**Powered lower-limb exoskeleton**

**Who needs it and why**
- Regional health authorities, for their rehabilitation clinics. Patients who can balance with support but lack strength practise walking, standing up and sitting down.
- They buy by public tender. Each frame is accepted against the figures below, and a clinic technician must be able to exchange a failed hip or knee drive on site with hand tools.

**What it is**
- A worn frame with a waist brace, two legs and foot plates. Hips and knees are driven. Ankles are not, but a limp foot's toes may droop no more than 10° when lifted.

**Targets**
- 150 frames a year
- Wearer up to 100 kg
- Each hip and knee: 24 N m rated, 43 N m peak, 240°/s
- Hip: 95° flexion, 15° extension
- Knee: from within 5° of straight to 100°, never forced past straight
- Ankle: 20° up and down
- Mass with battery: at most 15 kg
- Width: at most 650 mm
- Two hours of walking on a charge
- Supply of 46.8 V nominal, never above 60 V DC

**Safety**
- A stop within the wearer's reach cuts all drives.
- On a stop or lost supply the knees must not fold, yet a helper can still lower the wearer onto a chair.
- ISO 13482 applies.

**What it must fit**
- Hip to knee 420 mm, other lengths to order; knee to ankle 410 to 470 mm, set in the clinic
- Thigh girth 460 to 520 mm
- Waist up to 320 mm wide and 180 mm deep
- Shoe soles up to 100 mm wide

**Environment**
- Indoor floors and paved paths, 5 to 35 °C, sweat and splashes

**Maker**
- A small medical-robotics firm with a machine shop and assembly benches. Suppliers cover casting, moulding, composites, sheet metal, printing, springs, textiles, electronics and surface treatment.

The designer's answer:

**What the legs have to carry**

The wearer's weight goes through the shoe and foot plate to the ground. The frame carries itself and the assist torque. The hardest steady case is a leg of the frame held straight out: (2.6 kg × 0.2 m + 2.15 × 0.5 + 1.42 × 0.85) × 9.81 ≈ 27 N m at the hip, shoe included. That exceeds the 24 N m rating, so the drive needs margin in continuous torque as well as at the 43 N m peak.

The second case is the ankle. A 100 kg wearer who leans over the toes, 0.12 m ahead of the axis, puts about 120 N m on its end stop. The third is a drive that runs into its stop at full speed.

**A drive in the joint, or a strut behind the thigh**

A linear actuator on a 50 mm lever would need 43 / 0.05 = 860 N at mid-swing. At either end of the knee's 108° swing it needs 43 / (0.05 × cos 54°) ≈ 1,460 N, and its body lies where the wearer sits. I put a coaxial drive in each joint instead.

At 240°/s and 100 to 1 the motor turns at 4,000 rpm. Two planetary stages of 10 to 1 would need a 6.7 mm sun in a 60 mm ring, smaller than my 8 mm shaft, so it would take three stages and more width. A size 17 strain wave set does it in one. With a frameless 60 × 10 motor, 0.5 N m × 100 × 0.75 gives 37 N m continuously, and 6.4 A gives 43. The gear bears 39 N m on average, so the 27 N m case is covered.

A crossed roller bearing, 50 × 66 × 8, carries the output. Six M5 screws hold the flexible cup: 6 × 10 kN × 0.15 × 9.5 mm ≈ 86 N m. The gear can see 108 for a moment, so two pins help. One is a diamond pin, so that any cup fits any flange.

**Knees that lock, hips that don't**

To hold the drive's peak, a power-off brake directly on the knee would need 43 N m. On the rotor it needs 0.43, so I drew a 0.5 N m magnet brake, 28 mm across. It holds 0.5 × 101 ≈ 50 N m, too little for a limp wearer in a deep bend. A 1 N m brake, helped by the gear's own friction, could load the gear beyond 108 N m before it slipped. The hips get no brake, because the trunk must move over the feet and the wearer must be seated.

Each driven joint has a lug that runs between two rubber bumpers. At the hip these are 33° long and soft, about 520 N m a radian. A runaway drive peaks at 43 + √(43² + 520 × 0.31 × 4.19²) ≈ 111 N m without friction. I expect 106 with it, too near the gear's 108 for an estimate. So the hips need limit switches like the knees': with the motor off, the peak is √(520 × 0.31 × 4.19²) ≈ 53 N m. The knee has no room for that stroke. Its bumpers are short, the first begins 4° before straight, and a Hall switch takes away the bridge's enable where the lug meets either.

**Links that twist, because the leg is inboard**

At the thigh cuff, the hip's 43 N m becomes 43 / 0.218 ≈ 197 N. It acts 150 mm inboard of the link and twists it by 30 N m. Each thigh is a milled 6061 trough, 36 mm deep with 2 mm walls, closed by a plate on four M3 screws. Their friction limits what the plate passes, so the stiffness has to be tested.

The cuff shell can't carry this load alone. 197 N × 74 mm on 2 mm ABS about 130 mm high is roughly 170 MPa, and ABS yields near 40. So 7075 bands reach round to the limb's front and rear, and the formed shell only spreads the pressure.

The shank telescopes. A 42 × 8 strut of 7075 slides in a channel under four M5 screws, from 403 to 477 mm. Through its slots, 120 N m gives about 75 MPa in bending. The thigh has no slide; another length takes another beam, plate and cable rod.

The ankle isn't driven, so something passive has to lift the toes. A torsion spring of 4 mm wire gives 0.1 N m a degree and is slack at 10° toes up, so it holds 1 N m at level. Foot and shoe ask (0.92 + 0.5) × 9.81 × 0.07 ≈ 1 N m. Two bosses on the lug take the end-stop load, about 2.1 kN each.

At the waist, 7 mm plates lap corner blocks on a 20 × 40 box tube. Four countersunk M5 screws, whose shallow heads bear less preload than the cup's, hold 4 × 6.5 kN × 0.15 × 17.2 mm ≈ 67 N m by friction, and two dowels back them up. A second row of holes sets the hips 20 mm wider.

**Making 150 a year**

Casting dies for handed links don't suit 150 of each. Links, brackets and foot plates are milled, which asks for pockets open to one side and corners to suit a 4.2 mm cutter radius. Drive parts are turned, with the fits that centre the wave generator finished in one chucking on each piece. Plain flat plates are laser-cut. Shells are cut flat and formed hot, so each bends in one direction only. Saddles, heel cups and cases are sintered PA12, where hooks and pockets need no tooling. Motors, gears, brakes, bearings, encoders, the battery, glands and strap rings are bought.

**Cables and order of work**

Battery and controller sit behind the back pad. Trunks run to a 14-way plug in each corner block. From there a loop passes in front of the hip, and another, clamped at both ends, stands free behind the knee. No cable slides. A canister on the thigh's inner side holds the knee's buffer capacitor, and its rod leads the brake and gauge wires up.

Each drive is closed and run in on the bench, then bolted into its link with eight M3 screws. The waist is built first. Each leg follows from thigh to shank, knee brake, canister, thigh cuff, ankle and foot, and the hand switch comes last. Hip and knee drives differ only in shaft, clamp ring and their small parts, and neither is handed, so a clinic stocks two kinds.

**Check against the brief**

- **Torque:** rated met by calculation, 37 N m against 24. The peak is to be tested: 6.4 A gives 43 only at the assumed 75 % efficiency, and a cold gear may need a higher current limit.
- **Speed:** to be tested. The motor is rated at 48 V, and the pack gives 46.8 and less as it empties. If it falls short, the motor needs a faster winding. Four joints at full torque and speed at once are out of reach: the pack gives 20 A, four drives at their 7 A fuses would take 28, and the controller shares it out.
- **Range:** met. Hip 108° and 21°, knee 4° to 112°, ankle 25° each way.
- **Never past straight:** missed in a runaway. The rotor alone presses the bumper about 3.8°, so one that began 2° before straight would let the knee 1.8° past it. The first bumper begins at 4°, which leaves 1° of the brief's 5° for the switch's scatter. But the moving shank presses it further, so a metal stop at straight must stand behind it; the gear's load there has to be worked out.
- **Toe droop:** to be tested. Each further 0.1 N m of limp foot costs a degree. A 100 kg wearer's, about 1.4 kg at the same 70 mm, costs 1.4 × 9.81 × 0.07 / 0.1 ≈ 9.6° of the 10, so the spring must be made stiffer.
- **Mass:** missed on my sum. I budgeted 13.3 kg, but 3.9 + 2 × (2.6 + 2.15 + 0.92) ≈ 15.2 kg. Carbon struts and bands are the first place to save. They weigh about 0.76 kg in 7075, and carbon of the same size saves 0.76 × (1 − 1.6 / 2.81) ≈ 0.33 kg. That covers the 0.24 kg but not the weight that the knees' locks, metal stops and stronger links, bands and cuffs will add, so other pieces must be lightened too. If they can't save enough, I must ask the buyer for a higher limit.
- **Width:** met, 562 mm over hip lid and hand switch, 582 at the wide setting, plus a few millimetres of cable.
- **Two hours:** to be tested. 140 Wh at an assumed 47 W of walking and 13 W for the brakes lasts 2.3 h. The locks that replace the brakes may draw at most 140 / 2 − 47 = 23 W.
- **Voltage:** 46.8 V nominal and 54.6 V at full charge are met. Braking peaks are to be tested, as the chopper acts only above 58 V.
- **Stop:** met. A guarded button on the right hip opens two relays in series.
- **Knees don't fold:** missed in a deep bend, and on one leg even in the slight bend of a step. The brakes hold the 43 N m load, and a limp 100 kg wearer up to between 29° and 39° of bend; deeper, they slip but still resist. On one leg they slip at about half that bend. With level thighs and the weight shared evenly a knee needs 100 × 9.81 × 0.42 / 2 ≈ 206 N m, more if the wearer leans to one side, and the gear bears 108. So a power-off lock directly between thigh and shank must replace the brake, closing softly enough that the moving rotor can't overload the gear, and links, bands and cuffs, worked out for 43 N m, must be made to bear its load. What the cuffs then press on the limb, 206 / 0.202 ≈ 1,020 N at the thigh and up to 206 / 0.153 ≈ 1,350 N at the shank, has to be checked.
- **Seating after a stop:** to be tested. The hips move, so a helper can lower the wearer with the legs stretched out, but the knees stay locked until the stop is reset. With a flat battery a helper opens the straps. A standing wearer could fall then, so the new locks need a hand lever that a helper can work while holding the wearer, and that lets both knees bend slowly without power.
- **Wearer of 100 kg:** to be tested. The ankle bracket is the tightest piece under that load. With the screw heads sunk deep into its 11 mm root, their 9 mm bores would leave 1 mm of wall, at an estimated 390 MPa against a yield of 460, and a margin of 460 / 390 ≈ 1.18 is too thin. So the heads sit in the leg, and the root's thinnest walls are the 2 mm round the leads' hole. Its shear falls from 120,000 / (2 × 43 × 10 × 1) ≈ 140 MPa to 120,000 / (2 × 42 × 9 × 2) ≈ 79. The leg above it has to be calculated again. The rear tube has 2 mm walls of 6061, which yields at 240 MPa. A hip drive that runs into its stop puts about 4 × 106,000 / (2 × 18 × 38 × 2) ≈ 155 MPa on the edges of its holes, where 1.5 mm of 6063 would come near yield.
- **Fit:** hip to knee, shank, waist (356 × 201 mm inside the liners) and shoes (107 mm in the heel cup) are met. Thigh girth is to be tried on wearers. Each knee has a short hub with a low cap on its inner side, as a guard plate on a long hub would stand 27 mm further in and could touch the wearer's knee.
- **Drive exchange, sweat, splashes, temperature, grip on floors and paths, and ISO 13482:** to be tested. The standard also asks for a risk assessment, which must be written before release.
- **Volume:** not shown yet. The processes need no moulds or casting dies, but 150 frames take 600 drives and 600 milled beams a year, so the shop's machine hours must be worked out.

The model that follows doesn't have the hips' limit switches, the stiffer ankle springs, the knees' metal stops, the locks with their hand lever, the links, bands and cuffs that can bear their load, or the lighter pieces. All of them must be in it, and the mass within the buyer's limit, before I release it.

design.py (build123d, millimetres) builds the pieces and their assembly, and ends with product, the parts list, where each made piece names the folder of its shop programs. Its other words: bodies: what moves as one, the first standing still; joins: how the copies of a body hold; joints: a tree, each at 0 in the pose drawn; stops: copies that meet at the end of a range; couples: gears, screws, belts and cables; springs: their two ends; cables: drawn only; order: each copy with the way it comes from, and how far; show: about six seconds of the product at work; stands: false if it is held, hung or bolted down; yearly: how many are made in a year; spec: the ratings, loads, sizes and flows of such a product; drives: what moves each axis; tools: tool points with their payload. Part 1 of 5:

FILE: design.py
"""Lower-limb powered exoskeleton: driven hips and knees, sprung ankles.

Pieces of a leg are drawn for the wearer's left, with X to the rear, Y up the link and Z outward
from the link's middle plane. Pieces of the waist are drawn with X to the left, Y to the rear and
Z up, from the middle of the hip axis. Cuffs and straps stand along Z, with X toward their link.
"""

import math
from collections import defaultdict
from contextlib import contextmanager
from functools import cache
from itertools import pairwise

from build123d import *


THIGH, SHANK, LEG_SPAN = 420, 415, 492
KNEE = (0, -THIGH)
LEFT, RIGHT = 1, -1
WAIST_LEAN, TOES_UP = 6, 6
THIGH_FORWARD, SHANK_BACK = {LEFT: 8, RIGHT: 11.5}, {LEFT: 23, RIGHT: 17}
HIP_RANGE, KNEE_RANGE, ANKLE_RANGE = (-21, 108), (4, 112), (-25, 25)  # flexion and toes down count as plus

# Screws are of class 10.9, and 12.9 in the gear. Each has a locking patch, which also seals a through-tapped hole
# Pitch, tap drill, clearance hole, key, cap head and button head (across, high)
PITCH = {2: 0.4, 2.5: 0.45, 3: 0.5, 4: 0.7, 5: 0.8, 10: 1}
CORE = {2: 1.6, 2.5: 2.05, 3: 2.5, 4: 3.3, 5: 4.2, 10: 9}
CLEAR = {2: 2.4, 2.5: 2.9, 3: 3.4, 4: 4.5, 5: 5.5}
KEY = {2: 1.5, 2.5: 2, 3: 2.5, 4: 3, 5: 4}
CAP_HEAD = {2: 3.8, 2.5: 4.5, 3: 5.5, 4: 7, 5: 8.5}
BUTTON_HEAD = {3: (5.7, 1.65), 4: (7.6, 2.2), 5: (9.5, 2.75)}
SUNK_HEAD = 2.24  # times the thread, ISO 10642
GLAND, GLAND_BORE, GLAND_THREAD, GLAND_HEIGHT = 10, 6.6, 4, 13  # M10 x 1
GLAND_HEX, GLAND_WALL = 12, 1.8  # a thin wall takes a lock nut


def polar(r, angle):
    return r * math.cos(math.radians(angle)), r * math.sin(math.radians(angle))


def circle_of(d, count, start=0, step=None):
    return [polar(d / 2, start + k * (step or 360 / count)) for k in range(count)]


def notch(r, floor, z0, z1):
    return [(r, z0), (floor, z0), (floor, z1), (r, z1)]


def grid(xs, ys):
    return [(x, y) for x in xs for y in ys]


# Strain wave cup set, size 17
# The gear is rated 24 N m, and bears 39 on average and 108 for a moment. At 75 % the motor gives the joint 37 N m on 5.5 A all day, and 43 on 6.4 A.
RATIO, RATED, PEAK, JOINT_SPEED = 100, 24, 43, 240
SPLINE_D, SPLINE_W, SPLINE_PCD, TOOTH_D = 60, 6.5, 54, 43.18
CUP_DEPTH, CUP_BOSS, CUP_BOSS_T, CUP_BORE, CUP_PCD = 21.4, 27.2, 3.6, 11, 19
WAVE_HUB, WAVE_LENGTH, WAVE_SET_Z = 18.8, 11.1, 8.8
# Frameless motor 60 x 10
STATOR_D, STACK, STATOR_BORE, WINDING, STATOR_RIM, AIR_GAP, ROTOR_BORE, SLOTS, POLES = 60, 10, 43, 4.5, 1.8, 0.6, 33, 18, 20
# Drive module, along Z from its output to its lid
OUTPUT_Z, BEARING_Z, SPLINE_Z, MOUNT_Z, JOINT_Z, RIM_Z, BOARD_Z, LID_Z = -42.5, -31.5, -15, -2, 1, 2.5, 18.5, 24.5
BEARING_BORE, BEARING_D, BEARING_W = 50, 66, 8
NOSE_D, MOUNT_D, REGISTER_D, CUP_ROOM, SEAL_BORE, SEAL_D, END_RING_T = 80, 95.4, 64, 44.6, 55, 63, 5
SHAFT_D, SHAFT_HEAD, SHAFT_FLAT, ROTOR_BEARING, ROTOR_BEARING_Z = 8, 10.5, 3.5, (8, 16, 5), 2
BOARD_D, BOARD_T, PAD_T, PAD_SEAT, CLAMP_T = 56, 1.6, 1, 0.8, 3
PEG_D, PEG_SEAT, PEG_SLIP = 4, 3.97, 4.02  # a dowel, and the reamed holes that it is pressed and slid into
SHIM_T, GAUGE = 0.5, (26, 29.6, 0.5)  # the shim is peeled until the bell nips the bearing's inner ring by 0.03
FIT = 0.005  # radial play of spline, cover and shaft: the wave generator runs true within 0.015
NOSE_R = NOSE_D / 2 - 0.05  # it slides into the eye
NOSE_Z = BEARING_Z + 0.1  # the bearing stands proud, so that the end ring clamps it
CUP_Z, WAVE_TOP, END_RING_Z = SPLINE_Z - CUP_DEPTH, SPLINE_Z + WAVE_LENGTH, BEARING_Z - END_RING_T
CLAMP_TOP = CUP_Z + CUP_BOSS_T + CLAMP_T
ROTOR_BEARING_TOP, ROTOR_SEAT = ROTOR_BEARING_Z + 2 * ROTOR_BEARING[2], ROTOR_BEARING[1] - 0.01  # the outer rings are pressed in
SNAP_RING, BOSS_Z = (13.3, 16.8, 1), -0.6  # SB 16 (bore, groove, thickness) keeps the outer rings against the gear's thrust; the end of their boss
SNAP_GROOVE, HUB_RECESS = (SNAP_RING[1] / 2, ROTOR_BEARING_Z - 1.1, ROTOR_BEARING_Z), (11.4, 22.4, BOSS_Z - 0.5)  # recess: bore, outside, floor
CUP_PIN, CUP_PIN_SEAT, CUP_PIN_PROUD, CUP_PIN_ANGLE = (3, 8), 2.97, CUP_BOSS_T - 0.3, 30
CUP_PINS = circle_of(21.5, 2, CUP_PIN_ANGLE)  # with the screws they hold 120 N m, more than the gear bears
DIAMOND_LAND, DIAMOND_FLANK = 1, 30  # the second is a diamond pin: it floats 0.03 toward the first and away, and its lands bear the torque
TORQUE_WEB = (25.6, 30.8, OUTPUT_Z + 1.2)  # a groove leaves this web under the gauge: 29 MPa, 530 microstrain and 1.06 mV/V at peak torque
GAUGE_BOARD_D, GAUGE_BOARD_T, GAUGE_BOARD_BORE, GAUGE_PAD_R = 22, 0.8, 6, 4.5  # the gauge's amplifier lies inside it
MOTOR_ROOMS = [(21, STATOR_D + 0.04, STACK), (21, 58.4, 13), (41, 58.4, 15.5)]  # bore, outside, floor
HOUSING_WAIST, O_RING_GROOVE = (34, -22, -9), (REGISTER_D / 2 + 1.15, -1, -3)  # radius, from, to
COVER_NECK, COVER_BRIM_Z, SHAFT_FLAT_Z = 65, 18.2, WAVE_TOP - 0.4
COVER_RELIEF, CUP_RELIEF = (76.6, 85.4, LID_Z - 4.3), (CUP_BOSS, CUP_ROOM - 1, CUP_Z - 0.8)
MOUNT_PCD, WALL_PCD, OUTPUT_PCD = 88, 73, 37
MOUNT_SCREWS = circle_of(MOUNT_PCD, 8, 22.5)
COVER_SCREWS, END_SCREWS = circle_of(WALL_PCD, 6), circle_of(WALL_PCD, 6, 30)
LEAD_R, LEAD_ANGLE, LEAD_D = 38.1, 15, 4.5  # this way is open to the side, so the encoder's lead is laid in with its plug on
LEAD_HOLE = polar(LEAD_R, LEAD_ANGLE)
SPLINE_SCREWS, CUP_SCREWS = circle_of(SPLINE_PCD, 12), circle_of(CUP_PCD, 6)
OUTPUT_SCREWS, OUTPUT_DOWEL = circle_of(OUTPUT_PCD, 6, 30), polar(OUTPUT_PCD / 2, 0)
BOARD_SCREWS, PHASE_HOLE, PHASE_HOLE_D = circle_of(34, 2, 90), (-25, 0), 6.5
MOTOR_LEADS, MOTOR_LEAD_D = grid((-1.1, 1.1), (-1.1, 1.1)), 1.6  # three phases and the thermistor's pair
# A knee's rotor shaft runs on through the cup and the output flange, to the brake
TAIL_D, TAIL_PLAY, TAIL_FLAT, TAIL_SEAL, TAIL_WAY = 5, 0.01, 2, (9, 2), 6  # seal: outside, width; the way is its hole in clamp ring and boss
NUT_D, NUT_PITCH, NUT_THREAD_END, NUT_RELIEF, NUT_WASHER_T, NUT_FLATS, NUT_T = 6, 0.75, -21.5, 1.5, 1.6, 10, 3  # a thin nut, set with thread lock, clamps the rotor's stack

# Discs
DISC_D, EYE_BORE, LID_D, LID_T, BELL_Z, BELL_BORE = 102, 96, 87, 3, -45, 30
HIP_LID_SCREWS, KNEE_LID_SCREWS, HIP_BOSS_D = circle_of(62, 6, 30), circle_of(70, 4, 45), 40
HIP_CLOCK, KNEE_CLOCK, HIP_PEG, KNEE_PEG = -60, 157.5, 75, -67.5  # module and stop lug in their eye
BELL_PITCH, BELL_SEAT_Z, HOLLOW_W, HOLLOW_Z = 23.5, -32, 6.4, -32
BELL_START = -3.5 * BELL_PITCH
SCALLOP_R, SCALLOP_W, SCALLOP_CLEAR = 43.5, 9.6, 11  # the knee bell's hollows open squarely into its bore, and end so many degrees from its screws
BELL_SCREWS = circle_of(93.4, 8, BELL_START, BELL_PITCH)
HIP_MOUNT_Z, KNEE_MOUNT_Z = -10, -6.3  # seats of a drive's screws, which go in from the inner side

# End stops of hip and knee: a seated lug runs in a track between two bumpers. The hip's long ones give 520 N m a radian, so a drive that runs into one
# at full speed and torque, with its rotor's 0.31 kg m2, peaks at 106 N m, under the gear's 108. The knee must not pass straight, and its beams meet soon after
# full flexion: its bumpers are short, the first begins 4 degrees before straight, and the limit switch shuts the bridge off where the lug meets either
STOP_R, STOP_W, STOP_ARC, STOP_PROUD, STOP_TENON, STOP_SEAT = 45.4, 6.6, 11, 6.5, 3, 3.7  # the arc lies to either side
STOP_SCREWS = circle_of(2 * STOP_R, 2, -5.5, 11)
TRACK_W, TRACK_DEPTH, BUMPER_T, BUMPER_ARC, KNEE_BUMPER_ARC, BULGE_ARC = 7.2, 7, 6, 33, 12, 10
HIP_SWING, KNEE_SWING = (HIP_RANGE[1] - HIP_RANGE[0]) / 2, (KNEE_RANGE[1] - KNEE_RANGE[0]) / 2
HIP_OUTPUT, KNEE_TRACK = HIP_PEG - sum(HIP_RANGE) / 2, KNEE_PEG + KNEE_RANGE[1] - KNEE_SWING  # the middle of the lug's swing, on the upper link
KNEE_OUTPUT = 180  # the knee bell's screws lie at the front, across from the track

# Knee brake: its magnet holds the armature, and with it the rotor, to the thigh unless its coil has current. It is drawn released
BRAKE_D, BRAKE_BORE, BRAKE_BODY_T, BRAKE_GAP, BRAKE_PLATE_END, BRAKE_HUB_D, BRAKE_LENGTH = 28, 8, 11, 0.15, 13.5, 14, 19.5
BRAKE_SCREWS, BRAKE_THREAD, BRAKE_SET, BRAKE_LEAD_ANGLE = circle_of(18, 3), 5, 17, 60  # the set screw lies so far from its back
FOOT_Z, BRAKE_Z, FOOT_PILOT = BELL_Z - 2.5, BELL_Z - 2, (27, BELL_BORE - 0.05, BELL_Z + 1)  # the boss's foot centres it on the bell; pilot: bore, outside, end
FOOT_SLOT = ((-10.5, 0), (-18, 0), 5)  # for the gauge's lead

# Beams and their silver plates
BEAM_Z, CHEEK_Z, WALL, SWING_GAP, POST_Z, GLAND_Z = 18, -10, 2, 1, 9, 8
FRONT, BEVEL, BEVEL_R, CUTTER_R = -42, 13, 50, 4.2
CORNER_R = 0.5  # of the upright corners that a hand meets; the other edges are broken on the mill
THIGH_EDGE = [(FRONT, 0), (FRONT, -THIGH), (24, -THIGH), (24, -372, 15), (35, -352, 15), (35, -315, 30), (28, -290, 60), (28, -112, 60), (40, -76, 40), (40, 0)]
THIGH_BEVEL, THIGH_TIP, THIGH_SLOT = ((FRONT, -105), (FRONT, -272)), 42, (-120, -272, 24, 6)  # slot: top, bottom, width, depth
THIGH_POSTS, THIGH_WINDOWS = [(-29, -70), (31, -66), (-33, -358), (20, -358)], [(-88, -160), (-184, -256), (-280, -345)]
THIGH_GLANDS, THIGH_TIES, TIE_Z = [(FRONT, -55, 180), (FRONT, -338, 180), (35, -334, 0)], [-318], -4
SHANK_END, SHANK_TIP, SHANK_SLOT = -286, 34, (-123, -256, 17, 4.5)
SHANK_EDGE = [(FRONT, 0), (FRONT, -84, 60), (-33, SHANK_END, CORNER_R), (24, SHANK_END, CORNER_R), (29, -100, 60), (29, 0)]
SHANK_BEVEL, SHANK_END_BEVEL = ((-40.5, -118), (-32.5, -297)), 6
SHANK_POSTS, SHANK_TIES = [(-18, -76), (8, -76), (0, -243)], [-56, -72]
SHANK_GLAND, END_GLAND = (29, -80, 0), (10, 4.5)
LIMIT_ANGLE, LIMIT_R, LIMIT_POST_W, LIMIT_HEAD, LIMIT_MAGNET = 177, 57, 16, 7, (3, 2)  # a Hall switch on the thigh shuts off the knee's bridge where the lug meets a bumper
LIMIT_REACH = 4  # the switch trips this many degrees before a magnet faces it
MAGNET_ANGLES = (LIMIT_ANGLE - KNEE_RANGE[0] + LIMIT_REACH, LIMIT_ANGLE - KNEE_RANGE[1] - LIMIT_REACH)  # on the shank's eye
PLATE_T, SCOOP_R, SCOOP_DEPTH, BALL_R, BOSS_D = 3.5, 45, 1.3, 10, 7
THIGH_SCOOP, SHANK_SCOOP, THIGH_RELIEF, SHANK_RELIEF = (-2, -343), (-4, -55), (-80, -290), (-108, -276)
HIP_STEP, KNEE_STEP, SHANK_STEP = (75, 2), (80, 2.3), (65, 2.3)  # radius about the axis, depth
KNEE_PLUG, THIGH_PLUG_Y, SHANK_PLUG_Y = (19, 25, 11), -268, -172  # a mated pair at each end of the knee's loop

# Strut and ankle
STRUT_W, STRUT_T, STRUT_PROUD, STRUT_TOP, STRUT_END = 42, 8, 0.3, -168, 48
SHORTER, LONGER = 12, 62  # the shank is set from 403 to 477
CHANNEL_TOP, CHANNEL_Z = STRUT_TOP + SHORTER + 0.5, STRUT_T - STRUT_PROUD - BEAM_Z
CLAMP_XS, CLAMP_YS, CLAMP_Y, CLAMP_SIZE = (-12, 12), (-238, -270), -243, (48, 76, 4)
CLAMP_SCREWS = grid(CLAMP_XS, CLAMP_YS)
TANG_SCREWS, TANG_TOP, TANG_T = [(-10, 64), (10, 64), (0, 104)], 116, 6
ANKLE_D, LUG_D, LUG_Z, HUB_Z, ANKLE_FACE_Z, INNER_CAP_Z = 70, 66, -10, -9.5, 15, -27
AXLE_D, AXLE_HEAD, AXLE_END, AXLE_BOSS = 15, (20, 6.5), 16, (26, -6.1)
AXLE_SEAT, JOURNAL = AXLE_D + 0.03, AXLE_D - 0.025  # pressed into the lug; f7 for the bushes
BUSH_D, BUSH_LENGTH, BUSH_FLANGE, BUSH_T, BUSH_ZS, BUSH_ROOM = 17, 9, 23, 1, (-5, 11.5), 27
CLIP_GROOVE = (7.15, 13, 14.1)  # for a DIN 471 circlip
# A torsion spring of 0.1 N m a degree lifts the toes: it is slack at 10 degrees up, and holds plate, shoe and a limp foot level with 1 N m
SPRING_WIRE, SPRING_R, SPRING_PITCH, SPRING_LEG, SPRING_Z, SPRING_SLACK = 4, 21, 4.3, 20.5, -12.3, -10
SPRING_START, SPRING_END, SPRING_ROOM, SPRING_FLOORS = 200, -35, (35, 50), (-14.5, 4.4)  # its legs leave the coil at these angles, in lug and bracket
SPRING_WRAP = 4 * 360 + SPRING_END - TOES_UP - SPRING_START
ANKLE_STOPS, ANKLE_STOP_R, ANKLE_STOP_ARC = (90, 270), 28.3, 18  # two bosses on the lug share the wearer's weight
ANKLE_CAP_SCREWS, ANKLE_GLAND, ANKLE_BOARD_Z, ANKLE_BOARD_D = circle_of(54, 4), 45, 18.5, 28
ANKLE_BOARD_SCREWS = circle_of(21, 2, 90)
ANKLE_CAP_T, ANKLE_CAP_TOP = 4, 30
ANKLE_GLAND_PLACE = (LUG_D / 2, 0, 0, ANKLE_FACE_Z + 7.5)
ANKLE_LEG_W, ANKLE_COVER_T, ANKLE_COVER_SCREWS = 44, 1, [(0, -38), (-13, -82.5), (13, -82.5)]

# Foot
SOLE_SKIN, TIE_SKIN, RIB, RIB_Y, CROSS_RIB = 1.7, 2.4, 2, 15.5, 6
SOLE_Y, SOLE_T, SOLE_W, SOLE_Z, TOE, HEEL, TREAD_T, BRACE_T = -87, 10, 112, -84, -226, 68, 3, 4
SOLE_BOTTOM = SOLE_Y - SOLE_T  # no metal is lower, so only the treads touch the ground
SOLE_LEAD, SOLE_LEAD_D, SOLE_NOTCH, ARCH_COVER_T = (0, SOLE_Y - 4.5), 7, (8.4, 6, 3), 1  # way of the sensors' leads; notch: width, depth in rim and rib
LEAD_GROOVE, LEAD_GROOVE_W, LEAD_GROOVE_DEPTH = [(13, -22), (10, -46), (0, -72)], 5, 3  # the ankle bracket's leg is solid but for these grooves of the leads
SOLE_EDGE = [(TOE, 34, 10), (TOE, -34, 10), (-194, -SOLE_W / 2, 15), (HEEL, -SOLE_W / 2, 44), (HEEL, SOLE_W / 2, 44), (-194, SOLE_W / 2, 15)]
ARCH, ARCH_DEPTH, BRACE_SCREWS, HEEL_SCREWS = (-92, -28), 5, (-176, -108), (-10, 10)
HEEL_DOWELS, HEEL_DOWEL_DEPTH = (-18, 18), 8.2  # they pass the 120 N m of a wearer on the ankle's stop from bracket to brace
DOWEL_FLOAT = 0.3  # the rear one stands in a slot that points at the front one, and bears on its flanks
TOE_SLOTS, SOLE_TIES = (-194, -146, (-30, 0, 30)), [(-134, -26), (-134, 4)]
FOOT_SENSORS, SENSOR_D, SENSOR_T = grid((-210, 46), (-RIB_Y, RIB_Y)), 14, 2
HEEL_CUP_SCREWS, HEEL_CUP_HEIGHT, HEEL_CUP_T, HEEL_CUP_FLOOR = [(26, -46), (26, 46), (60, 0)], 84, 2.2, 3
BRACE_EDGE = [(-190, SOLE_BOTTOM, 1), (-97, SOLE_BOTTOM, 3), (-88, -92, 6), (-32, -92, 6), (-24, SOLE_BOTTOM, 3), (24, SOLE_BOTTOM, 1), (24, -58, 5), (-54, -62, 15), (-70, -44, 8), (-92, -44, 10), (-190, -86, 3)]
BRACE_WINDOW = [(-164, -84, 2), (-94, -84, 4), (-94, -53, 4)]
ANCHOR, ANCHOR_TILT, ANCHOR_BAR, ANCHOR_T, INSTEP_R, INSTEP_PAD = (-82, -56), 30, 40, 3, 59, (72, 8, 14)
ANCHOR_HOLES = grid((-11, 11), (-8,)) + grid((-20, 20), (20,))
INSTEP_TAB = (20, 46, 3, 3)
BRACE_Z = SOLE_Z + SOLE_W / 2 + BRACE_T
SOLE_SCREW_Y, HEEL_SEAT_Z = SOLE_Y - 4.5, BRACE_Z + 33  # the heads sit in the bracket's leg, so that their bores don't weaken its root
FOOT_LOAD = 0.5  # the shoe; the wearer lifts their own leg, and their weight goes through the sole to the ground

# Cuffs, straps and rings
CUFF_R, SHELL_T, BEAD_D, LINER_T, CUFF_WRAP = 74, 2, 6.5, 5, 145
THIGH_CUFF, SHANK_CUFF = (-218, -150.5, 136), (-153, -119, 100)  # Y and Z of the middle, height
THIGH_OVAL = 14  # the cuff is this much longer to front and rear, for thighs of 450 to 530 round at their middle; it is made to size
# Bands of 7075 reach round to the limb's front and rear and pass the torque; the shells only spread it
BAND_ROOT, BAND_SHIFT, THIGH_BAND_W, SHANK_BAND_W, SHANK_BAND_Z, BAND_FOOT = 6.5, 3, 14, 22, 9, 42  # the outer face is off centre, so they taper
BAND_R, CUFF_PAD = CUFF_R + BAND_ROOT - BAND_SHIFT, CUFF_R + BAND_ROOT
ARM_W, ARM_T, ARM_RIB, SADDLE_HOLE = 44, 2, 3, 12
THIGH_STRAPS, CUFF_SCREW_X, BRACKET_YS, BRACKET_W, FOOT_SCREW_X = (-35, 35), 19, (-49, 49), 51, 14
STRAP_W, STRAP_T, RING_WIRE, RING_SPAN, PATCH, LAYER = 50, 1.5, 4, 19, (62, 42, 2, 4), 1.75  # a folded layer lies this far above the one below
RING_HALF, RING_CORNER, RING_SEAT = (STRAP_W + RING_WIRE) / 2 + 2, 4, RING_WIRE / 2 + 0.1
THIGH_RINGS, SHANK_RINGS, CUFF_TAIL = 46, 39, 92  # degrees from the link's side; of the shank strap's long end
STRAP_R, FOLD_R = BAND_R + 0.05 + STRAP_T / 2, RING_WIRE / 2 + 0.05 + STRAP_T / 2
RING_R = STRAP_R + FOLD_R + 1.3
THIGH_CUFF_SCREWS = grid((-CUFF_SCREW_X, CUFF_SCREW_X), BRACKET_YS)
SEAM_W, SEAM_DEPTH, SEAM_INSET = 0.6, 0.3, 3
LINER_R, LINER_INSET = CUFF_R - SHELL_T - LINER_T / 2, BEAD_D / 2 + 0.3
PATCH_ANGLE = {"left thigh": -88, "right thigh": -107, "left shank": -80, "right shank": -80}
INSTEP_FOLD, INSTEP_HALF = 2.55 + STRAP_T / 2, SOLE_W / 2 + BRACE_T + ANCHOR_T / 2
INSTEP_RISE = math.sqrt((INSTEP_R + INSTEP_FOLD + 0.3) ** 2 - INSTEP_HALF**2)  # of the bars above the arch's centre

# Canister and knee boss. Nothing joins the rod to the shank: the canister holds the knee's capacitor, and the rod leads the wires of its gauge and brake
CAN_Z, CAN_TOP, CAN_LENGTH, CAN_D, CAN_WALL, CAN_CAP_D, CAN_CAP_T = -44, -121, 216, 45, 1.5, 49, 13
CAN_FLANGE_D, CAN_FLANGE_T, CAN_FLANGE_SCREWS = 28, 3, circle_of(21, 2)
CAN_GLAND_Z = CAN_CAP_T + CAN_FLANGE_T
ROD_D, ROD_WALL, ROD_Z, ROD_FOOT, HUB_D, HUB_BORE, BOSS_END_Z = 10, 1, -55, 22.6, 50, 47, -62
BOSS_CAP_T, BOSS_CAP_DOME, BOSS_CAP_SCREWS, BOSS_LUG_W = 2, (15, 8.5, 1.5), circle_of(38.4, 2, 120), 7  # dome: radius at foot and crown, wall
BOSS_CAP_Z, TAIL_END_Z = BRAKE_Z - BRAKE_PLATE_END, BRAKE_Z - BRAKE_LENGTH
CAN_PORT = -103  # below the tube's top, toward the beam
CAN_SPIGOT_Z, CAN_KEY_Z = -8, -4  # screws in jig-drilled holes set the base and the brackets while their glue cures
CAN_UNDERCUT = (22.4, 1.5, 9.5)  # it lightens top and base: radius, from, to
ROD_HOLE, ROD_COLLAR = 10.5, (18, 22)
ROD_LENGTH = THIGH + CAN_TOP - CAN_LENGTH - CAN_CAP_T + 6 - ROD_FOOT
CAPACITOR, CAPACITOR_TOP, FOAM_Y, FOAM_T = (25, 50), -146, -164, 8

# Waist
HIP_PLATE_T, STRAP_PLATE_T, SHELL_X, WAIST_FRONT, WAIST_BACK = 7, 4, 185, -110, 107
HIP_PLATE_X = LEG_SPAN / 2 + BELL_Z - HIP_PLATE_T
SHELL_PAD_X = HIP_PLATE_X - STRAP_PLATE_T
SHELL_EDGE = [(4, 64, 22), (150, 60, 80), (200, 51, 80), (345, 50, 25), (345, 204, 20), (312, 211, 30), (282, 242, 30), (158, 246, 40), (116, 223, 60), (4, 213, 22), (4, 162, 12), (34, 153, 11), (34, 127, 11), (4, 118, 12)]
BACK_PAD_EDGE = [(4, 6, 30), (188, 6, 30), (188, 196, 30), (4, 196, 30)]
WAIST_STRAPS, WAIST_RING_X, WAIST_RING_Y = (96, 184), SHELL_PAD_X - RING_SEAT, -30
FRONT_R, BACK_R, BACK_PAD_R, WING_X = 85, 90, 400, 52
FRONT_WHEEL, BACK_WHEEL = (SHELL_X - FRONT_R, WAIST_FRONT + FRONT_R), (SHELL_X - BACK_R, WAIST_BACK - BACK_R)
WAIST_BAR, WAIST_STRAP_R = (WAIST_RING_X, WAIST_RING_Y - RING_SPAN), FRONT_R + 1.05 + STRAP_T / 2
WAIST_PATCH, HOOK_PATCH, PATCH_TIP = (46, 2, 4), (46, 1, 4), 12
SHELL_VENT, BACK_PANEL = (138, 140, 44, 20, 2), (100, 164)  # vent: along, up, length and height of its seam, slit
IMU, IMU_PLACE = (26, 20, 14), (17, 225)
HIP_PLATE_EDGE = [(-27, -44, 26), (82.5, 62, 10), (82.5, 111.5, 2), (43, 111.5, 8), (31, 206, 10), (-10, 206, 10), (12, 128, 40), (12, 102, 40), (-27, 44, 40)]
STRAP_PLATE_EDGE = [(-36, 56, 8), (30, 56, 8), (30, 213, 8), (-36, 213, 8)]
PLATE_SCREWS, SHELL_SCREWS = [(11, 193), (18, 84)], [(-16, 140), (-19, 67), (-19, 204)]
LAP_FRONT, LAP_T, LAP_SCREWS, LAP_DOWELS = 48, 8, grid((55, 75), (76, 104)), grid((65,), (73, 107))  # friction holds 67 N m, and the dowels as much again
SEAT_BOSS, SEAT_BOTTOM = 9, 61
LOOM_BRACKET, LOOM_SIZE, LOOM_END_Z, LOOM_GLAND_Z = (39, 66), 18, 12, 0
LOOM_SCREWS = [(LOOM_BRACKET[0], LOOM_BRACKET[1] + y) for y in (-5, 5)]
BLOCK_X, BLOCK_Y, BLOCK_Z, BLOCK_W, BLOCK_H, BLOCK_BORE = 186, 104, 90, 42, 44, 36
BLOCK_SCREWS, BLOCK_GLANDS = grid((-16.5, 16.5), (-16.5, 16.5)), grid((-7.5, 7.5), (-7.5, 7.5))
TOWER_SCREWS = [(x, y) for x, y in BLOCK_SCREWS if x > 0 or y < 0]  # the fourth corner lies over the cables' bore
BRIDGE_Y, BRIDGE_SIZE, BRIDGE_WALL, SPIGOT, BRIDGE_SCREWS = 118, (20, 40), 2, 36, [(135, 11), (148, -11)]
RELAY_CAP_T, RELAY_TUBE_H = 14, 60
BLOCK_SEAT, SPIGOT_BORE, LEAD_WAYS = 4, 10.5, circle_of(26, 2, 65, 50)
BRIDGE_HALF, BLOCK_TOP = BLOCK_X - BLOCK_W / 2, BLOCK_Z + BLOCK_H / 2
HIP_PLUG, PLUG_Z, HOLDER_Z, HOLDER_W, HOLDER_T = (22, 11, 25), 84, 90, 15, 2  # a mated pair stands in each corner block
# The stop button stands upright on the right hip, under the hand and clear of a chair's back
STOP_BUTTON, STOP_SCREW, STOP_BASE_T, STOP_PANEL_Z, STOP_PANEL_T, STOP_GUARD = (-30, -39), (-30, -55.5), 2, 40, 2, 21
RELAY, RELAY_SHELF = (22, 16, 22), BLOCK_TOP + RELAY_CAP_T + RELAY_TUBE_H / 2  # the square unit on the left hip houses the two stop relays
SWITCH_TILT, SWITCH_REACH, SWITCH_W, SWITCH_Z, SWITCH_ARM_Z = 35, (64, 114), 44, (15, 39), 24
SWITCH_SCREWS = grid((70, 108), (-16, 16))
PADDLE, PADDLE_Z = (11, 36, 3), (SWITCH_ARM_Z + SWITCH_Z[1]) / 2 - 1
CASE_W, CASE_Z, CASE_DEPTH, CASE_WALL, CASE_GLANDS = 150, (2, 198), 44, GLAND_WALL, (36, 52)
CASE_SEAT, CASE_LID_T, SLEEVE_D, CASE_RIM, GASKET_T, GASKET_SEAT, CASE_DRAINS = 5, 2, 7, 4.5, 3, 2, (-20, 20)
CASE_Y = BRIDGE_Y + BRIDGE_SIZE[0] / 2
CASE_SCREWS, LID_SCREWS = grid((-58, 58), (BLOCK_Z - 9, BLOCK_Z + 9)), grid((-68.5, 68.5), (8.5, 92, 191.5))
BATTERY, BATTERY_Z, BATTERY_PAD_T, BACK_RIB = (134, 70, 38), 147, 6, 78
RESISTOR, RESISTOR_PLACE, RESISTOR_FOOT, RESISTOR_SCREWS = (49, 14.5, 15), (0, 23), 2, [(-19.85, -10.7), (19.85, 10.7)]  # at the lid's far end from the battery
RESISTOR_LUGS, CUT_OUT, CUT_OUT_PLACE = 72.5, (15, 7, 3.6), (RESISTOR_PLACE[0], RESISTOR_PLACE[1] + 14)  # length over the lugs; a thermal switch lies beside it
RESISTOR_NUTS, CLINCH_SHANK = [(RESISTOR_PLACE[0] + x, RESISTOR_PLACE[1] - y) for x, y in RESISTOR_SCREWS], 4.2
POWER_BUTTON, CHARGE_SOCKET, SOUNDER = (14, 94), (48, 94), (-36, 94)
CONTROLLER, CONTROLLER_Z, CONTROLLER_LIFT, CONTROLLER_SCREWS = (124, 52), 50, 8, grid((-57, 57), (-21, 21))

FOOT_TILT = SHANK_BACK[LEFT] - TOES_UP
HIP_HEIGHT = polar(THIGH, THIGH_FORWARD[LEFT])[0] + polar(SHANK, SHANK_BACK[LEFT])[0] + polar(SOLE_T + TREAD_T - SOLE_Y, FOOT_TILT)[0] - polar(TOE, FOOT_TILT)[1]

# Turned sections: (radius, z) and, where there is one, the chamfer of that corner
HOUSING_SECTION = [
    (BEARING_D / 2, NOSE_Z, 0.4), (NOSE_R, NOSE_Z, 0.5),
    *notch(NOSE_R, *HOUSING_WAIST), (NOSE_R, MOUNT_Z), (MOUNT_D / 2, MOUNT_Z), (MOUNT_D / 2, RIM_Z, 0.3), (NOSE_D / 2 + 0.5, RIM_Z), (NOSE_D / 2 + 0.5, JOINT_Z),
    (REGISTER_D / 2, JOINT_Z, 0.6), *notch(REGISTER_D / 2, *O_RING_GROOVE), (REGISTER_D / 2, -10.5),
    (SPLINE_D / 2 + FIT, -10.5, 0.5), (SPLINE_D / 2 + FIT, SPLINE_Z), (CUP_ROOM / 2, SPLINE_Z), (CUP_ROOM / 2, SPLINE_Z - 6), (30.5, SPLINE_Z - 6), (30.5, BEARING_Z + BEARING_W), (BEARING_D / 2, BEARING_Z + BEARING_W)]
FLANGE_SECTION = [
    (CUP_BORE / 2, OUTPUT_Z), (BEARING_BORE / 2, OUTPUT_Z, 0.4), (BEARING_BORE / 2, BEARING_Z + BEARING_W),
    (27.3, BEARING_Z + BEARING_W), (27.3, SPLINE_Z - 6.6), (CUP_ROOM / 2, SPLINE_Z - 6.6, 0.4), (CUP_ROOM / 2, CUP_Z), (CUP_BORE / 2, CUP_Z, 0.3)]
SLEEVE_SECTION = [(BEARING_BORE / 2 + 0.02, OUTPUT_Z + 1 + SHIM_T, 0.3), (SEAL_BORE / 2, OUTPUT_Z + 1 + SHIM_T, 0.4), (SEAL_BORE / 2, BEARING_Z, 0.6), (BEARING_BORE / 2 + 0.02, BEARING_Z, 0.4)]
END_RING_SECTION = [(SEAL_D / 2, END_RING_Z, 0.4), (NOSE_D / 2 - 0.2, END_RING_Z, 0.3), (NOSE_D / 2 - 0.2, BEARING_Z), (SEAL_D / 2, BEARING_Z)]
CLAMP_RING_SECTION = [(0, CUP_Z - 3), (CUP_BORE / 2 - 0.015, CUP_Z - 3, 0.4), (CUP_BORE / 2 - 0.015, CUP_Z + CUP_BOSS_T), (CUP_BOSS / 2, CUP_Z + CUP_BOSS_T), (CUP_BOSS / 2, CLAMP_TOP, 0.3), (0, CLAMP_TOP)]
KNEE_CLAMP_RING_SECTION = [(TAIL_WAY / 2, CUP_Z - 3, 0.3), *CLAMP_RING_SECTION[1:-1], (TAIL_SEAL[0] / 2, CLAMP_TOP, 0.3), (TAIL_SEAL[0] / 2, CLAMP_TOP - TAIL_SEAL[1]), (TAIL_WAY / 2, CLAMP_TOP - TAIL_SEAL[1])]
COVER_SECTION = [
    (STATOR_D / 2 + 0.02, -4.5, 0.4), (REGISTER_D / 2 - FIT, -4.5, 0.6), (REGISTER_D / 2 - FIT, JOINT_Z), (NOSE_D / 2, JOINT_Z), (NOSE_D / 2, JOINT_Z + 3), (COVER_NECK / 2, JOINT_Z + 3), (COVER_NECK / 2, COVER_BRIM_Z),
    (DISC_D / 2, COVER_BRIM_Z, 0.3), (DISC_D / 2, 19.5), (LID_D / 2 + 1, LID_Z), (BOARD_D / 2 + 0.5, LID_Z, 0.4), (BOARD_D / 2 + 0.5, BOARD_Z), (7, BOARD_Z), (7, ROTOR_BEARING_TOP),
    (ROTOR_SEAT / 2, ROTOR_BEARING_TOP), *notch(ROTOR_SEAT / 2, *SNAP_GROOVE)[::-1], (ROTOR_SEAT / 2, BOSS_Z, 0.3), (STATOR_D / 2 + 0.02, BOSS_Z)]
ROTOR_HUB_SECTION = [(SHAFT_D / 2 + 0.01, WAVE_TOP, 0.3), (18, WAVE_TOP, 0.3), (18, -2), (ROTOR_BORE / 2 - 0.015, -2), (ROTOR_BORE / 2 - 0.015, STACK + 2, 0.4), (14.5, STACK + 2), (14.5, ROTOR_BEARING_Z - 0.5), (SHAFT_D / 2 + 0.01, ROTOR_BEARING_Z - 0.5, 0.3)]
SHAFT_SECTION = [(0, SPLINE_Z + 0.3), (SHAFT_D / 2 - FIT / 2, SPLINE_Z + 0.3, 0.4), (SHAFT_D / 2 - FIT / 2, 12), (SHAFT_HEAD / 2, 12), (SHAFT_HEAD / 2, 15.5, 0.3), (0, 15.5)]
TAIL_R, SHAFT_END_Z = (TAIL_D - TAIL_PLAY) / 2, SHAFT_SECTION[0][1]
NUT_GROOVE = (TAIL_R, SHAFT_END_Z - NUT_RELIEF, SHAFT_END_Z)
KNEE_SHAFT_SECTION = [
    (0, TAIL_END_Z), (TAIL_R, TAIL_END_Z, 0.4), (TAIL_R, NUT_THREAD_END), (NUT_D / 2, NUT_THREAD_END + NUT_D / 2 - TAIL_R), *notch(NUT_D / 2, *NUT_GROOVE)[:-1], *SHAFT_SECTION[1:]]
BELL_FLOOR = [(DISC_D / 2, -32), (48.5, -35.5), (33, BELL_Z), (BELL_BORE / 2, BELL_Z), (BELL_BORE / 2, OUTPUT_Z), (BEARING_BORE / 2 + 0.02, OUTPUT_Z), (BEARING_BORE / 2 + 0.02, OUTPUT_Z + 1, 0.3), (33.5, OUTPUT_Z + 1), (42.5, -36.5)]
HIP_BELL_SECTION = [*BELL_FLOOR, (42.5, -BEAM_Z - 0.5), (DISC_D / 2, -BEAM_Z - 0.5, 0.4)]
KNEE_BELL_SECTION = [*BELL_FLOOR, (42.5, -BEAM_Z, 0.4), (DISC_D / 2, -BEAM_Z, 0.4)]
LID_UNDERSIDE = [(0, LID_Z + 1.5), (BOARD_D / 2 - 1, LID_Z + 1.5), (BOARD_D / 2 - 1, LID_Z - 0.8), (BOARD_D / 2 + 0.45, LID_Z - 0.8, 0.3), (BOARD_D / 2 + 0.45, LID_Z), (LID_D / 2, LID_Z), (LID_D / 2, LID_Z + LID_T, 0.8)]
KNEE_LID_SECTION = [*LID_UNDERSIDE, (0, LID_Z + LID_T)]
HIP_LID_SECTION = [*LID_UNDERSIDE, (HIP_BOSS_D / 2 + 3, LID_Z + LID_T), (HIP_BOSS_D / 2 + 3, LID_Z + LID_T + 0.8, 0.3), (HIP_BOSS_D / 2, LID_Z + LID_T + 0.8), (HIP_BOSS_D / 2 - 2.5, LID_Z + LID_T + 3), (0, LID_Z + LID_T + 3)]
CAN_SPIGOT = [(CAN_CAP_D / 2, CAN_CAP_T, 0.8), (CAN_CAP_D / 2, 0, 0.5), (CAN_D / 2 - CAN_WALL - 0.05, 0), (CAN_D / 2 - CAN_WALL - 0.05, CAN_SPIGOT_Z, 0.5), (19.5, CAN_SPIGOT_Z), *notch(19.5, *CAN_UNDERCUT)]
CAN_TOP_SECTION = [*CAN_SPIGOT, (19.5, CAN_CAP_T - 3), (GLAND / 2 + 0.1, CAN_CAP_T - 3), (GLAND / 2 + 0.1, CAN_CAP_T, 0.3)]
CAN_FLANGE_SECTION = [(0, 0), (CAN_FLANGE_D / 2, 0), (CAN_FLANGE_D / 2, CAN_FLANGE_T, 0.5), (0, CAN_FLANGE_T)]
CAN_BASE_SECTION = [*CAN_SPIGOT, (19.5, CAN_CAP_T - 2), (0, CAN_CAP_T - 2), (0, CAN_CAP_T)]
KNEE_FOOT = [
    (HUB_D / 2, BELL_Z, 0.5), (FOOT_PILOT[1] / 2, BELL_Z), (FOOT_PILOT[1] / 2, FOOT_PILOT[2], 0.3), (FOOT_PILOT[0] / 2, FOOT_PILOT[2]), (FOOT_PILOT[0] / 2, BELL_Z), (0, BELL_Z), (0, BRAKE_Z)]
BRAKE_SEAT = [(BRAKE_D / 2 + 0.025, BRAKE_Z), (BRAKE_D / 2 + 0.025, FOOT_Z)]
KNEE_BOSS_SECTION = [*KNEE_FOOT, *BRAKE_SEAT, (BRAKE_SEAT[1][0], BOSS_CAP_Z), (HUB_BORE / 2, BOSS_CAP_Z), (HUB_BORE / 2, BOSS_END_Z, 0.3), (HUB_D / 2, BOSS_END_Z, 0.5)]
BOSS_CAP_SECTION = [
    (0, TAIL_END_Z - 1), (BOSS_CAP_DOME[1], TAIL_END_Z - 1), (BOSS_CAP_DOME[0], BOSS_CAP_Z - 0.5), (BOSS_CAP_DOME[0], BOSS_CAP_Z), (HUB_BORE / 2 - 0.05, BOSS_CAP_Z, 0.3), (HUB_BORE / 2 - 0.05, BOSS_CAP_Z - BOSS_CAP_T, 0.5),
    (BOSS_CAP_DOME[0] + 0.6, BOSS_CAP_Z - BOSS_CAP_T), (BOSS_CAP_DOME[1] + 0.6, TAIL_END_Z - 1 - BOSS_CAP_DOME[2]), (0, TAIL_END_Z - 1 - BOSS_CAP_DOME[2])]
AXLE_SECTION = [
    (0, -BEAM_Z - AXLE_HEAD[1]), (AXLE_HEAD[0] / 2, -BEAM_Z - AXLE_HEAD[1], 0.5), (AXLE_HEAD[0] / 2, -BEAM_Z), (AXLE_SEAT / 2, -BEAM_Z), (AXLE_SEAT / 2, AXLE_BOSS[1] - 0.5), (JOURNAL / 2, AXLE_BOSS[1]),
    *notch(JOURNAL / 2, *CLIP_GROOVE), (JOURNAL / 2, AXLE_END, 0.5), (0, AXLE_END)]
COLLAR_SECTION = [(ROD_D / 2 + 0.05, 0), (ROD_COLLAR[0] / 2, 0, 0.5), (ROD_COLLAR[0] / 2, ROD_COLLAR[1], 2), (ROD_D / 2 + 0.05, ROD_COLLAR[1])]
INNER_CAP_SECTION = [(0, INNER_CAP_Z), (LUG_D / 2, INNER_CAP_Z, 1), (LUG_D / 2, -BEAM_Z - 0.2), (LUG_D / 2 - 1.5, -BEAM_Z - 0.2), (LUG_D / 2 - 1.5, -BEAM_Z - AXLE_HEAD[1]), (0, -BEAM_Z - AXLE_HEAD[1])]

CUT = Mode.SUBTRACT
ABOVE, BELOW = (Align.CENTER, Align.CENTER, Align.MIN), (Align.CENTER, Align.CENTER, Align.MAX)


# ---------------------------------------------------------------- features


def outline(corners, radius=0):
    """A flat shape through corners (x, y) or (x, y, corner radius)."""
    with BuildSketch() as flat:
        Polygon(*[c[:2] for c in corners], align=None)
        for x, y, *own in corners:
            if r := own[0] if own else radius:
                fillet(flat.vertices().sort_by_distance((x, y, 0))[0], r)
    return flat.sketch


def discs(d, *centres):
    with BuildSketch() as flat:
        with Locations(*(centres or [(0, 0)])):
            Circle(d / 2)
    return flat.sketch


def slot(a, b, width):
    """A slot whose ends are centred on a and b."""
    with BuildSketch() as flat:
        SlotCenterPoint(((a[0] + b[0]) / 2, (a[1] + b[1]) / 2), b, width)
    return flat.sketch


def arc_slot(r, start, end, width):
    with BuildSketch() as flat:
        SlotArc(Edge.make_three_point_arc(*[polar(r, a) for a in (start, (start + end) / 2, end)]), width)
    return flat.sketch


def sector(r, start, end, width):
    """A piece of a ring, with radial ends."""
    return (discs(2 * r + width) - discs(2 * r - width)) & outline([(0, 0), polar(2 * r, start), polar(2 * r, end)])


def oval(r, spread, x=0):
    """A circle, drawn out by a spread to either side along Y."""
    return slot((x, -spread), (x, spread), 2 * r) if spread else discs(2 * r, (x, 0))


def panel(x0, y0, x1, y1, radius=0):
    return outline([(x0, y0), (x1, y0), (x1, y1), (x0, y1)], radius)


def grown(sketch, amount):
    with BuildSketch() as flat:
        for face in sketch.faces():
            add(Face(face.outer_wire().offset_2d(amount)))
    return flat.sketch


def milled(sketch, r=CUTTER_R):
    """The pocket that a cutter of radius r makes of a shape."""
    return grown(grown(sketch, -r), r)


def blended(sketch, r=6.2):
    """A shape with its inside corners filled to radius r."""
    return grown(grown(sketch, r), -r)


def prism(sketch, z0, z1, mode=Mode.ADD, plane=Plane.XY):
    extrude(plane.offset(z0) * sketch, amount=z1 - z0, dir=plane.z_dir, mode=mode)


def chamfered(section):
    """The corner points of a turned section, with its chamfers worked out."""
    points = []
    for before, (r, z, *size), after in zip(section[-1:] + section[:-1], section, section[1:] + section[:1]):
        for other in (before, after) if size else ():
            share = size[0] / math.dist((r, z), other[:2])
            points.append((r + (other[0] - r) * share, z + (other[1] - z) * share))
        points += [] if size else [(r, z)]
    return points


def turn(section, mode=Mode.ADD):
    revolve(Plane.XZ * outline(chamfered(section)), Axis.Z, mode=mode)


def tube_section(bore, outside, z0, z1, edge=0):
    broken = [edge] if edge else []
    return [(bore / 2, z0), (outside / 2, z0, *broken), (outside / 2, z1, *broken), (bore / 2, z1)]


def on(points, z, way=1, turned=0):
    """Places at height z whose own Z points up (1) or down (-1), after turning the pattern."""
    return [Rot(0, 0, turned) * Location((x, y, z), (0 if way > 0 else 180, 0, 0)) for x, y in points]


def facing(point, direction):
    return Plane(origin=point, z_dir=direction).location


def sideways(x, y, angle, z):
    """A place on a side wall, looking out at an angle in the XY plane."""
    return facing((x, y, z), (*polar(1, angle), 0))


def drill(places, d, depth):
    with Locations(*places):
        Cylinder(d / 2, depth, align=BELOW, mode=CUT)


def tap(places, d, depth, blind=True):
    drill(places, d, depth)
    if blind:
        drill(places, CORE[d], depth + 2.5 * PITCH[d])


def counterbore(places, d, seat, depth):
    drill(places, CAP_HEAD[d] + 0.5, seat)
    drill(places, CLEAR[d], depth)


def countersink(places, d, depth, sunk=0):
    """The head lies flush with each place, and the cone may go on above it."""
    r = SUNK_HEAD * d / 2 + sunk
    with Locations(*[place * Pos(0, 0, sunk) for place in places]):
        Cone(CLEAR[d] / 2, r, r - CLEAR[d] / 2, align=BELOW, mode=CUT)
    drill(places, CLEAR[d], depth)


def mirrored(piece):
    with BuildPart() as other:
        add(mirror(piece, Plane.YZ, mode=Mode.PRIVATE))
    return other.part


class Course:
    """The middle line of a strap, liner or shell: straights and arcs round wheels (x, y, radius).
    A positive radius turns left; first and last are the degrees wrapped on the end wheels."""

    def __init__(self, wheels, first=0, last=0):
        straights = []
        for (x0, y0, r0), (x1, y1, r1) in pairwise(wheels):
            span = math.hypot(x1 - x0, y1 - y0)
            straights.append((math.atan2(y1 - y0, x1 - x0) - math.asin((r1 - r0) / span), math.sqrt(span**2 - (r1 - r0) ** 2)))
        x, y, r = wheels[0]
        self.heading = (straights[0][0] if straights else math.pi / 2) - math.copysign(1, r) * math.radians(first)
        self.start = (x + r * math.sin(self.heading), y - r * math.cos(self.heading))
        steps = [(abs(r) * math.radians(first), r)]
        for k, (heading, length) in enumerate(straights):
            r = wheels[k + 1][2]
            wrap = (math.copysign(1, r) * (straights[k + 1][0] - heading)) % math.tau if k + 1 < len(straights) else math.radians(last)
            steps += [(length, 0), (abs(r) * wrap, r)]
        if not straights:
            steps = [(abs(r) * math.radians(first + last), r)]
        self.steps = [step for step in steps if step[0] > 0]
        self.length = sum(length for length, _ in self.steps)

    def at(self, s, left=0):
        """The point s along the course and a distance to its left."""
        (x, y), heading = self.start, self.heading
        for k, (length, r) in enumerate(self.steps):
            run = s if k == len(self.steps) - 1 else min(s, length)
            bend = run / r if r else 0
            chord = 2 * r * math.sin(bend / 2) if r else run
            x, y, heading, s = x + chord * math.cos(heading + bend / 2), y + chord * math.sin(heading + bend / 2), heading + bend, s - run
        return x - left * math.sin(heading), y + left * math.cos(heading)

    def band(self, thickness, middle=0):
        """Its plan at a thickness, about a line that lies so far to its left."""
        sides, s = {middle - thickness / 2: [], middle + thickness / 2: []}, 0
        for length, r in self.steps:
            for left, edges in sides.items():
                a, middle, b = (self.at(s + length * f, left) for f in (0, 0.5, 1))
                edges.append(Edge.make_three_point_arc(a, middle, b) if r else Edge.make_line(a, b))
            s += length
        ends = [Edge.make_line(*[self.at(end, left) for left in sides]) for end in (0, s)]
        return Face(Wire([*ends, *[edge for edges in sides.values() for edge in edges]]))

    def laid(self, point, left=0):
        """A point of a flat shape (along the course, up), laid on the course."""
        return Vector(*self.at(point.X, left), point.Y)


def stretches(flat, longest=70):
    """The rim of a flat shape as stretches of seven (point, tangent) each."""
    runs = []
    for edge in flat.faces()[0].outer_wire().order_edges():
        count = math.ceil(edge.length / longest)
        runs += [[(edge.position_at(u), edge.tangent_at(u)) for u in [(n + k / 6) / count for k in range(6)]] for n in range(count)]
    return [run + after[:1] for run, after in zip(runs, runs[1:] + runs[:1])]


def strip(course, width, thickness, corner=0):
    """Webbing, foam or rubber of one width along a course."""
    with BuildPart() as piece:
        prism(course.band(thickness), -width / 2, width / 2)
        if corner:
            fillet([e for e in piece.edges().filter_by(GeomType.LINE) if abs(e.length - thickness) < 1e-3], corner)
    return piece.part


def trimmed(course, flat, thickness, middle=0):
    """A wall along a course, cut square to its faces to a flat shape."""
    box = flat.bounding_box()
    with BuildPart() as wall:
        prism(course.band(thickness, middle), box.min.Y - 5, box.max.Y + 5)
    sides = [[Edge.make_spline([course.laid(p, left) for p, _ in stretch], parameters=list(range(7))) for left in (middle + thickness, middle - thickness)] for stretch in stretches(flat)]
    knife = Shell([Face.make_surface_from_curves(*pair) for pair in sides])
    with BuildPart() as piece:
        add(min(wall.part.solid().split(knife, Keep.ALL), key=lambda part: part.bounding_box().size.Z))
        for hole in flat.faces()[0].inner_wires():
            box = hole.bounding_box()
            mouth = course.laid(box.center(), thickness)
            drill([facing(mouth, mouth - course.laid(box.center()))], box.size.X, 2 * thickness)
    return piece.part


def seamed(course, flat, thickness, seam, face=-1):
    """A trimmed wall with a seam round a flat shape, on its right (-1) or left (1) face."""
    groove = trimmed(course, grown(seam, SEAM_W / 2), 2 * SEAM_DEPTH, face * thickness / 2) - trimmed(course, grown(seam, -SEAM_W / 2), 4 * SEAM_DEPTH, face * thickness / 2)
    with BuildPart() as piece:
        add(trimmed(course, flat, thickness))
        add(groove, mode=CUT)
    return piece.part


def binding(course, flat):
    """Edge trim that runs all round a shell and sits on its rim."""

    def section(point, tangent):
        inward = (BEAD_D - SHELL_T) / 2 - 1  # it stands 1 proud of the outer face
        centre = course.laid(point, inward)
        along = course.laid(point + tangent * 1e-3, inward) - centre
        return Wire.make_circle(BEAD_D / 2, Plane(centre, x_dir=course.laid(point, inward + 1) - centre, z_dir=along))

    lengths = [Solid.make_loft([section(*station) for station in stretch]) for stretch in stretches(flat)]
    with BuildPart() as trim:
        add(Solid(Shell([length.faces().filter_by(GeomType.BSPLINE)[0] for length in lengths])))
        add(trimmed(course, flat, SHELL_T), mode=CUT)
    return trim.part


# ---------------------------------------------------------------- bought pieces


def key_socket(across, top, depth):
    with BuildSketch() as hexagon:
        RegularPolygon(across / 2, 6, major_radius=False)
    prism(hexagon.sketch, top - depth, top, CUT)


def make_cap_screw(d, length):
    with BuildPart() as screw:
        turn([(0, -length), (d / 2, -length, 0.12 * d), (d / 2, 0), (CAP_HEAD[d] / 2, 0), (CAP_HEAD[d] / 2, d, 0.09 * d), (0, d)])
        key_socket(KEY[d], d, 0.55 * d)
    return screw.part


def make_button_screw(d, length):
    head, high = BUTTON_HEAD[d]
    with BuildPart() as screw:
        turn([(0, -length), (d / 2, -length, 0.12 * d), (d / 2, 0), (head / 2, 0), (head / 2, 0.15 * high), (0.42 * head, 0.6 * high), (0.27 * head, high), (0, high)])
        key_socket(KEY[d] * 0.8, high, 0.7 * high)
    return screw.part


def make_sunk_screw(d, length):
    r = SUNK_HEAD * d / 2
    with BuildPart() as screw:
        turn([(0, -length), (d / 2, -length, 0.1 * d), (d / 2, d / 2 - r), (r, 0), (0, 0)])
        key_socket(KEY[d] * 0.8, 0, 0.4 * d)
    return screw.part


def make_tapping_screw(d, length):
    with BuildPart() as screw:
        turn([(0, -length), (0.2, -length), (d / 2, 0.8 * d - length), (d / 2, 0), (0.95 * d, 0), (0.95 * d, 1.8, 0.7), (0, 1.8)])
        key_socket(1.2, 1.8, 1)
    return screw.part


def make_set_screw():
    with BuildPart() as screw:
        turn([(0, -5), (1.5, -5, 0.35), (1.5, 0), (0, 0)])
        key_socket(1.5, 0, 2)
    return screw.part


def make_ring(bore, outside, z0, z1, edge=0):
    """Washers, shims, inserts, dowels, magnets, cans and the rings of ball bearings."""
    with BuildPart() as ring:
        turn(tube_section(bore, outside, z0, z1, edge))
    return ring.part


def make_block(length, width, height, radius=1):
    """Potted and cased units, standing on z = 0."""
    with BuildPart() as block:
        prism(panel(-length / 2, -width / 2, length / 2, width / 2, radius), 0, height)
        chamfer(block.edges().group_by(Axis.Z)[-1], radius / 2)
    return block.part


def make_diamond_pin():
    """Its shank is round; the lands of its head look along Y."""
    (d, length), slope = CUP_PIN, math.tan(math.radians(DIAMOND_FLANK))
    waist = (DIAMOND_LAND + slope * math.sqrt(d**2 - DIAMOND_LAND**2)) / 2
    with BuildPart() as pin:
        turn(tube_section(0, d, 0, length, 0.3))
        prism(discs(2 * d) - outline([(waist, 0), (0, waist / slope), (-waist, 0), (0, -waist / slope)]), length - CUP_PIN_PROUD, length, CUT)
    return pin.part


def make_o_ring():
    with BuildPart() as ring:
        Torus((REGISTER_D + 0.8) / 2, 0.75)
    return ring.part


def make_lip_seal():
    with BuildPart() as seal:
        turn([(SEAL_D / 2, 0), (SEAL_D / 2, END_RING_T - 0.4, 0.3), (30.3, END_RING_T - 0.4), (30.3, 1.2), (29, 1.2), (28.6, 3.8), (SEAL_BORE / 2, 3.4), (28, 0)])
    return seal.part


def make_tail_seal():
    (outside, width), lip = TAIL_SEAL, TAIL_D / 2
    with BuildPart() as seal:
        turn([(outside / 2, 0, 0.2), (outside / 2, width), (3.7, width), (3.7, 0.8), (3.2, 0.8), (3, 1.8), (lip, 1.6), (lip + 0.3, 0)])
    return seal.part


def make_shaft_nut():
    with BuildPart() as nut:
        with BuildSketch():
            RegularPolygon(NUT_FLATS / 2, 6, major_radius=False)
        extrude(amount=NUT_T)
        turn(tube_section(NUT_D, NUT_FLATS + 2, 0, NUT_T, 1), Mode.INTERSECT)
    return nut.part


def brake_set_screw(r):
    return sideways(r, 0, 0, -BRAKE_SET)


def make_brake_body():
    """Its back lies on z = 0, and its poles look down."""
    with BuildPart() as body:
        turn(tube_section(BRAKE_BORE, BRAKE_D, -BRAKE_BODY_T, 0, 0.3))
        drill(on(BRAKE_SCREWS, 0), 3, BRAKE_THREAD)
    return body.part


def make_brake_armature():
    face = -BRAKE_BODY_T - BRAKE_GAP
    with BuildPart() as armature:  # the flat spring that carries its plate is left out
        turn([(TAIL_D / 2, face, 0.3), (BRAKE_D / 2, face), (BRAKE_D / 2, -BRAKE_PLATE_END, 0.3), (BRAKE_HUB_D / 2, -BRAKE_PLATE_END), (BRAKE_HUB_D / 2, -BRAKE_LENGTH, 0.5), (TAIL_D / 2, -BRAKE_LENGTH)])
        drill([brake_set_screw(BRAKE_HUB_D / 2)], 3, BRAKE_HUB_D / 2)
    return armature.part


def make_circlip():
    inner, lug, back, gap, across = CLIP_GROOVE[0], 3.6, 2.2, 3.3, 3.35
    with BuildPart() as ring:
        with BuildSketch():
            with Locations((0, 0.2 * back)):
                Circle(inner + 0.8 * back)
            with Locations((-across, -0.6 * inner), (across, -0.6 * inner)):
                Rectangle(3.4, inner + lug, align=(Align.CENTER, Align.MAX))
            Circle(inner + lug, mode=Mode.INTERSECT)
            Circle(inner, mode=CUT)
            Rectangle(gap, inner + 2 * lug, align=(Align.CENTER, Align.MAX), mode=CUT)
            with Locations((-across, -8.4), (across, -8.4)):
                Circle(0.85, mode=CUT)
        extrude(amount=1)
    return ring.part


def make_snap_ring():
    bore, groove, thickness = SNAP_RING
    with BuildPart() as ring:
        prism(discs(groove) - discs(bore) - panel(0, -1.5, groove, 1.5), 0, thickness)
    return ring.part


def make_gland():
    with BuildPart() as gland:
        turn([(GLAND_BORE / 2, -GLAND_THREAD), (GLAND / 2, -GLAND_THREAD, 0.5), (GLAND / 2, 0), (5.2, 0), (5.2, GLAND_HEIGHT, 1.3), (GLAND_BORE / 2, GLAND_HEIGHT)])
        for z0, z1, across in ((0, 3, GLAND_HEX), (5.5, 10, GLAND_HEX - 1)):
            with BuildSketch(Plane.XY.offset(z0)):
                RegularPolygon(across / 2, 6, major_radius=False)
                Circle(GLAND_BORE / 2, mode=CUT)
            extrude(amount=z1 - z0)
    return gland.part
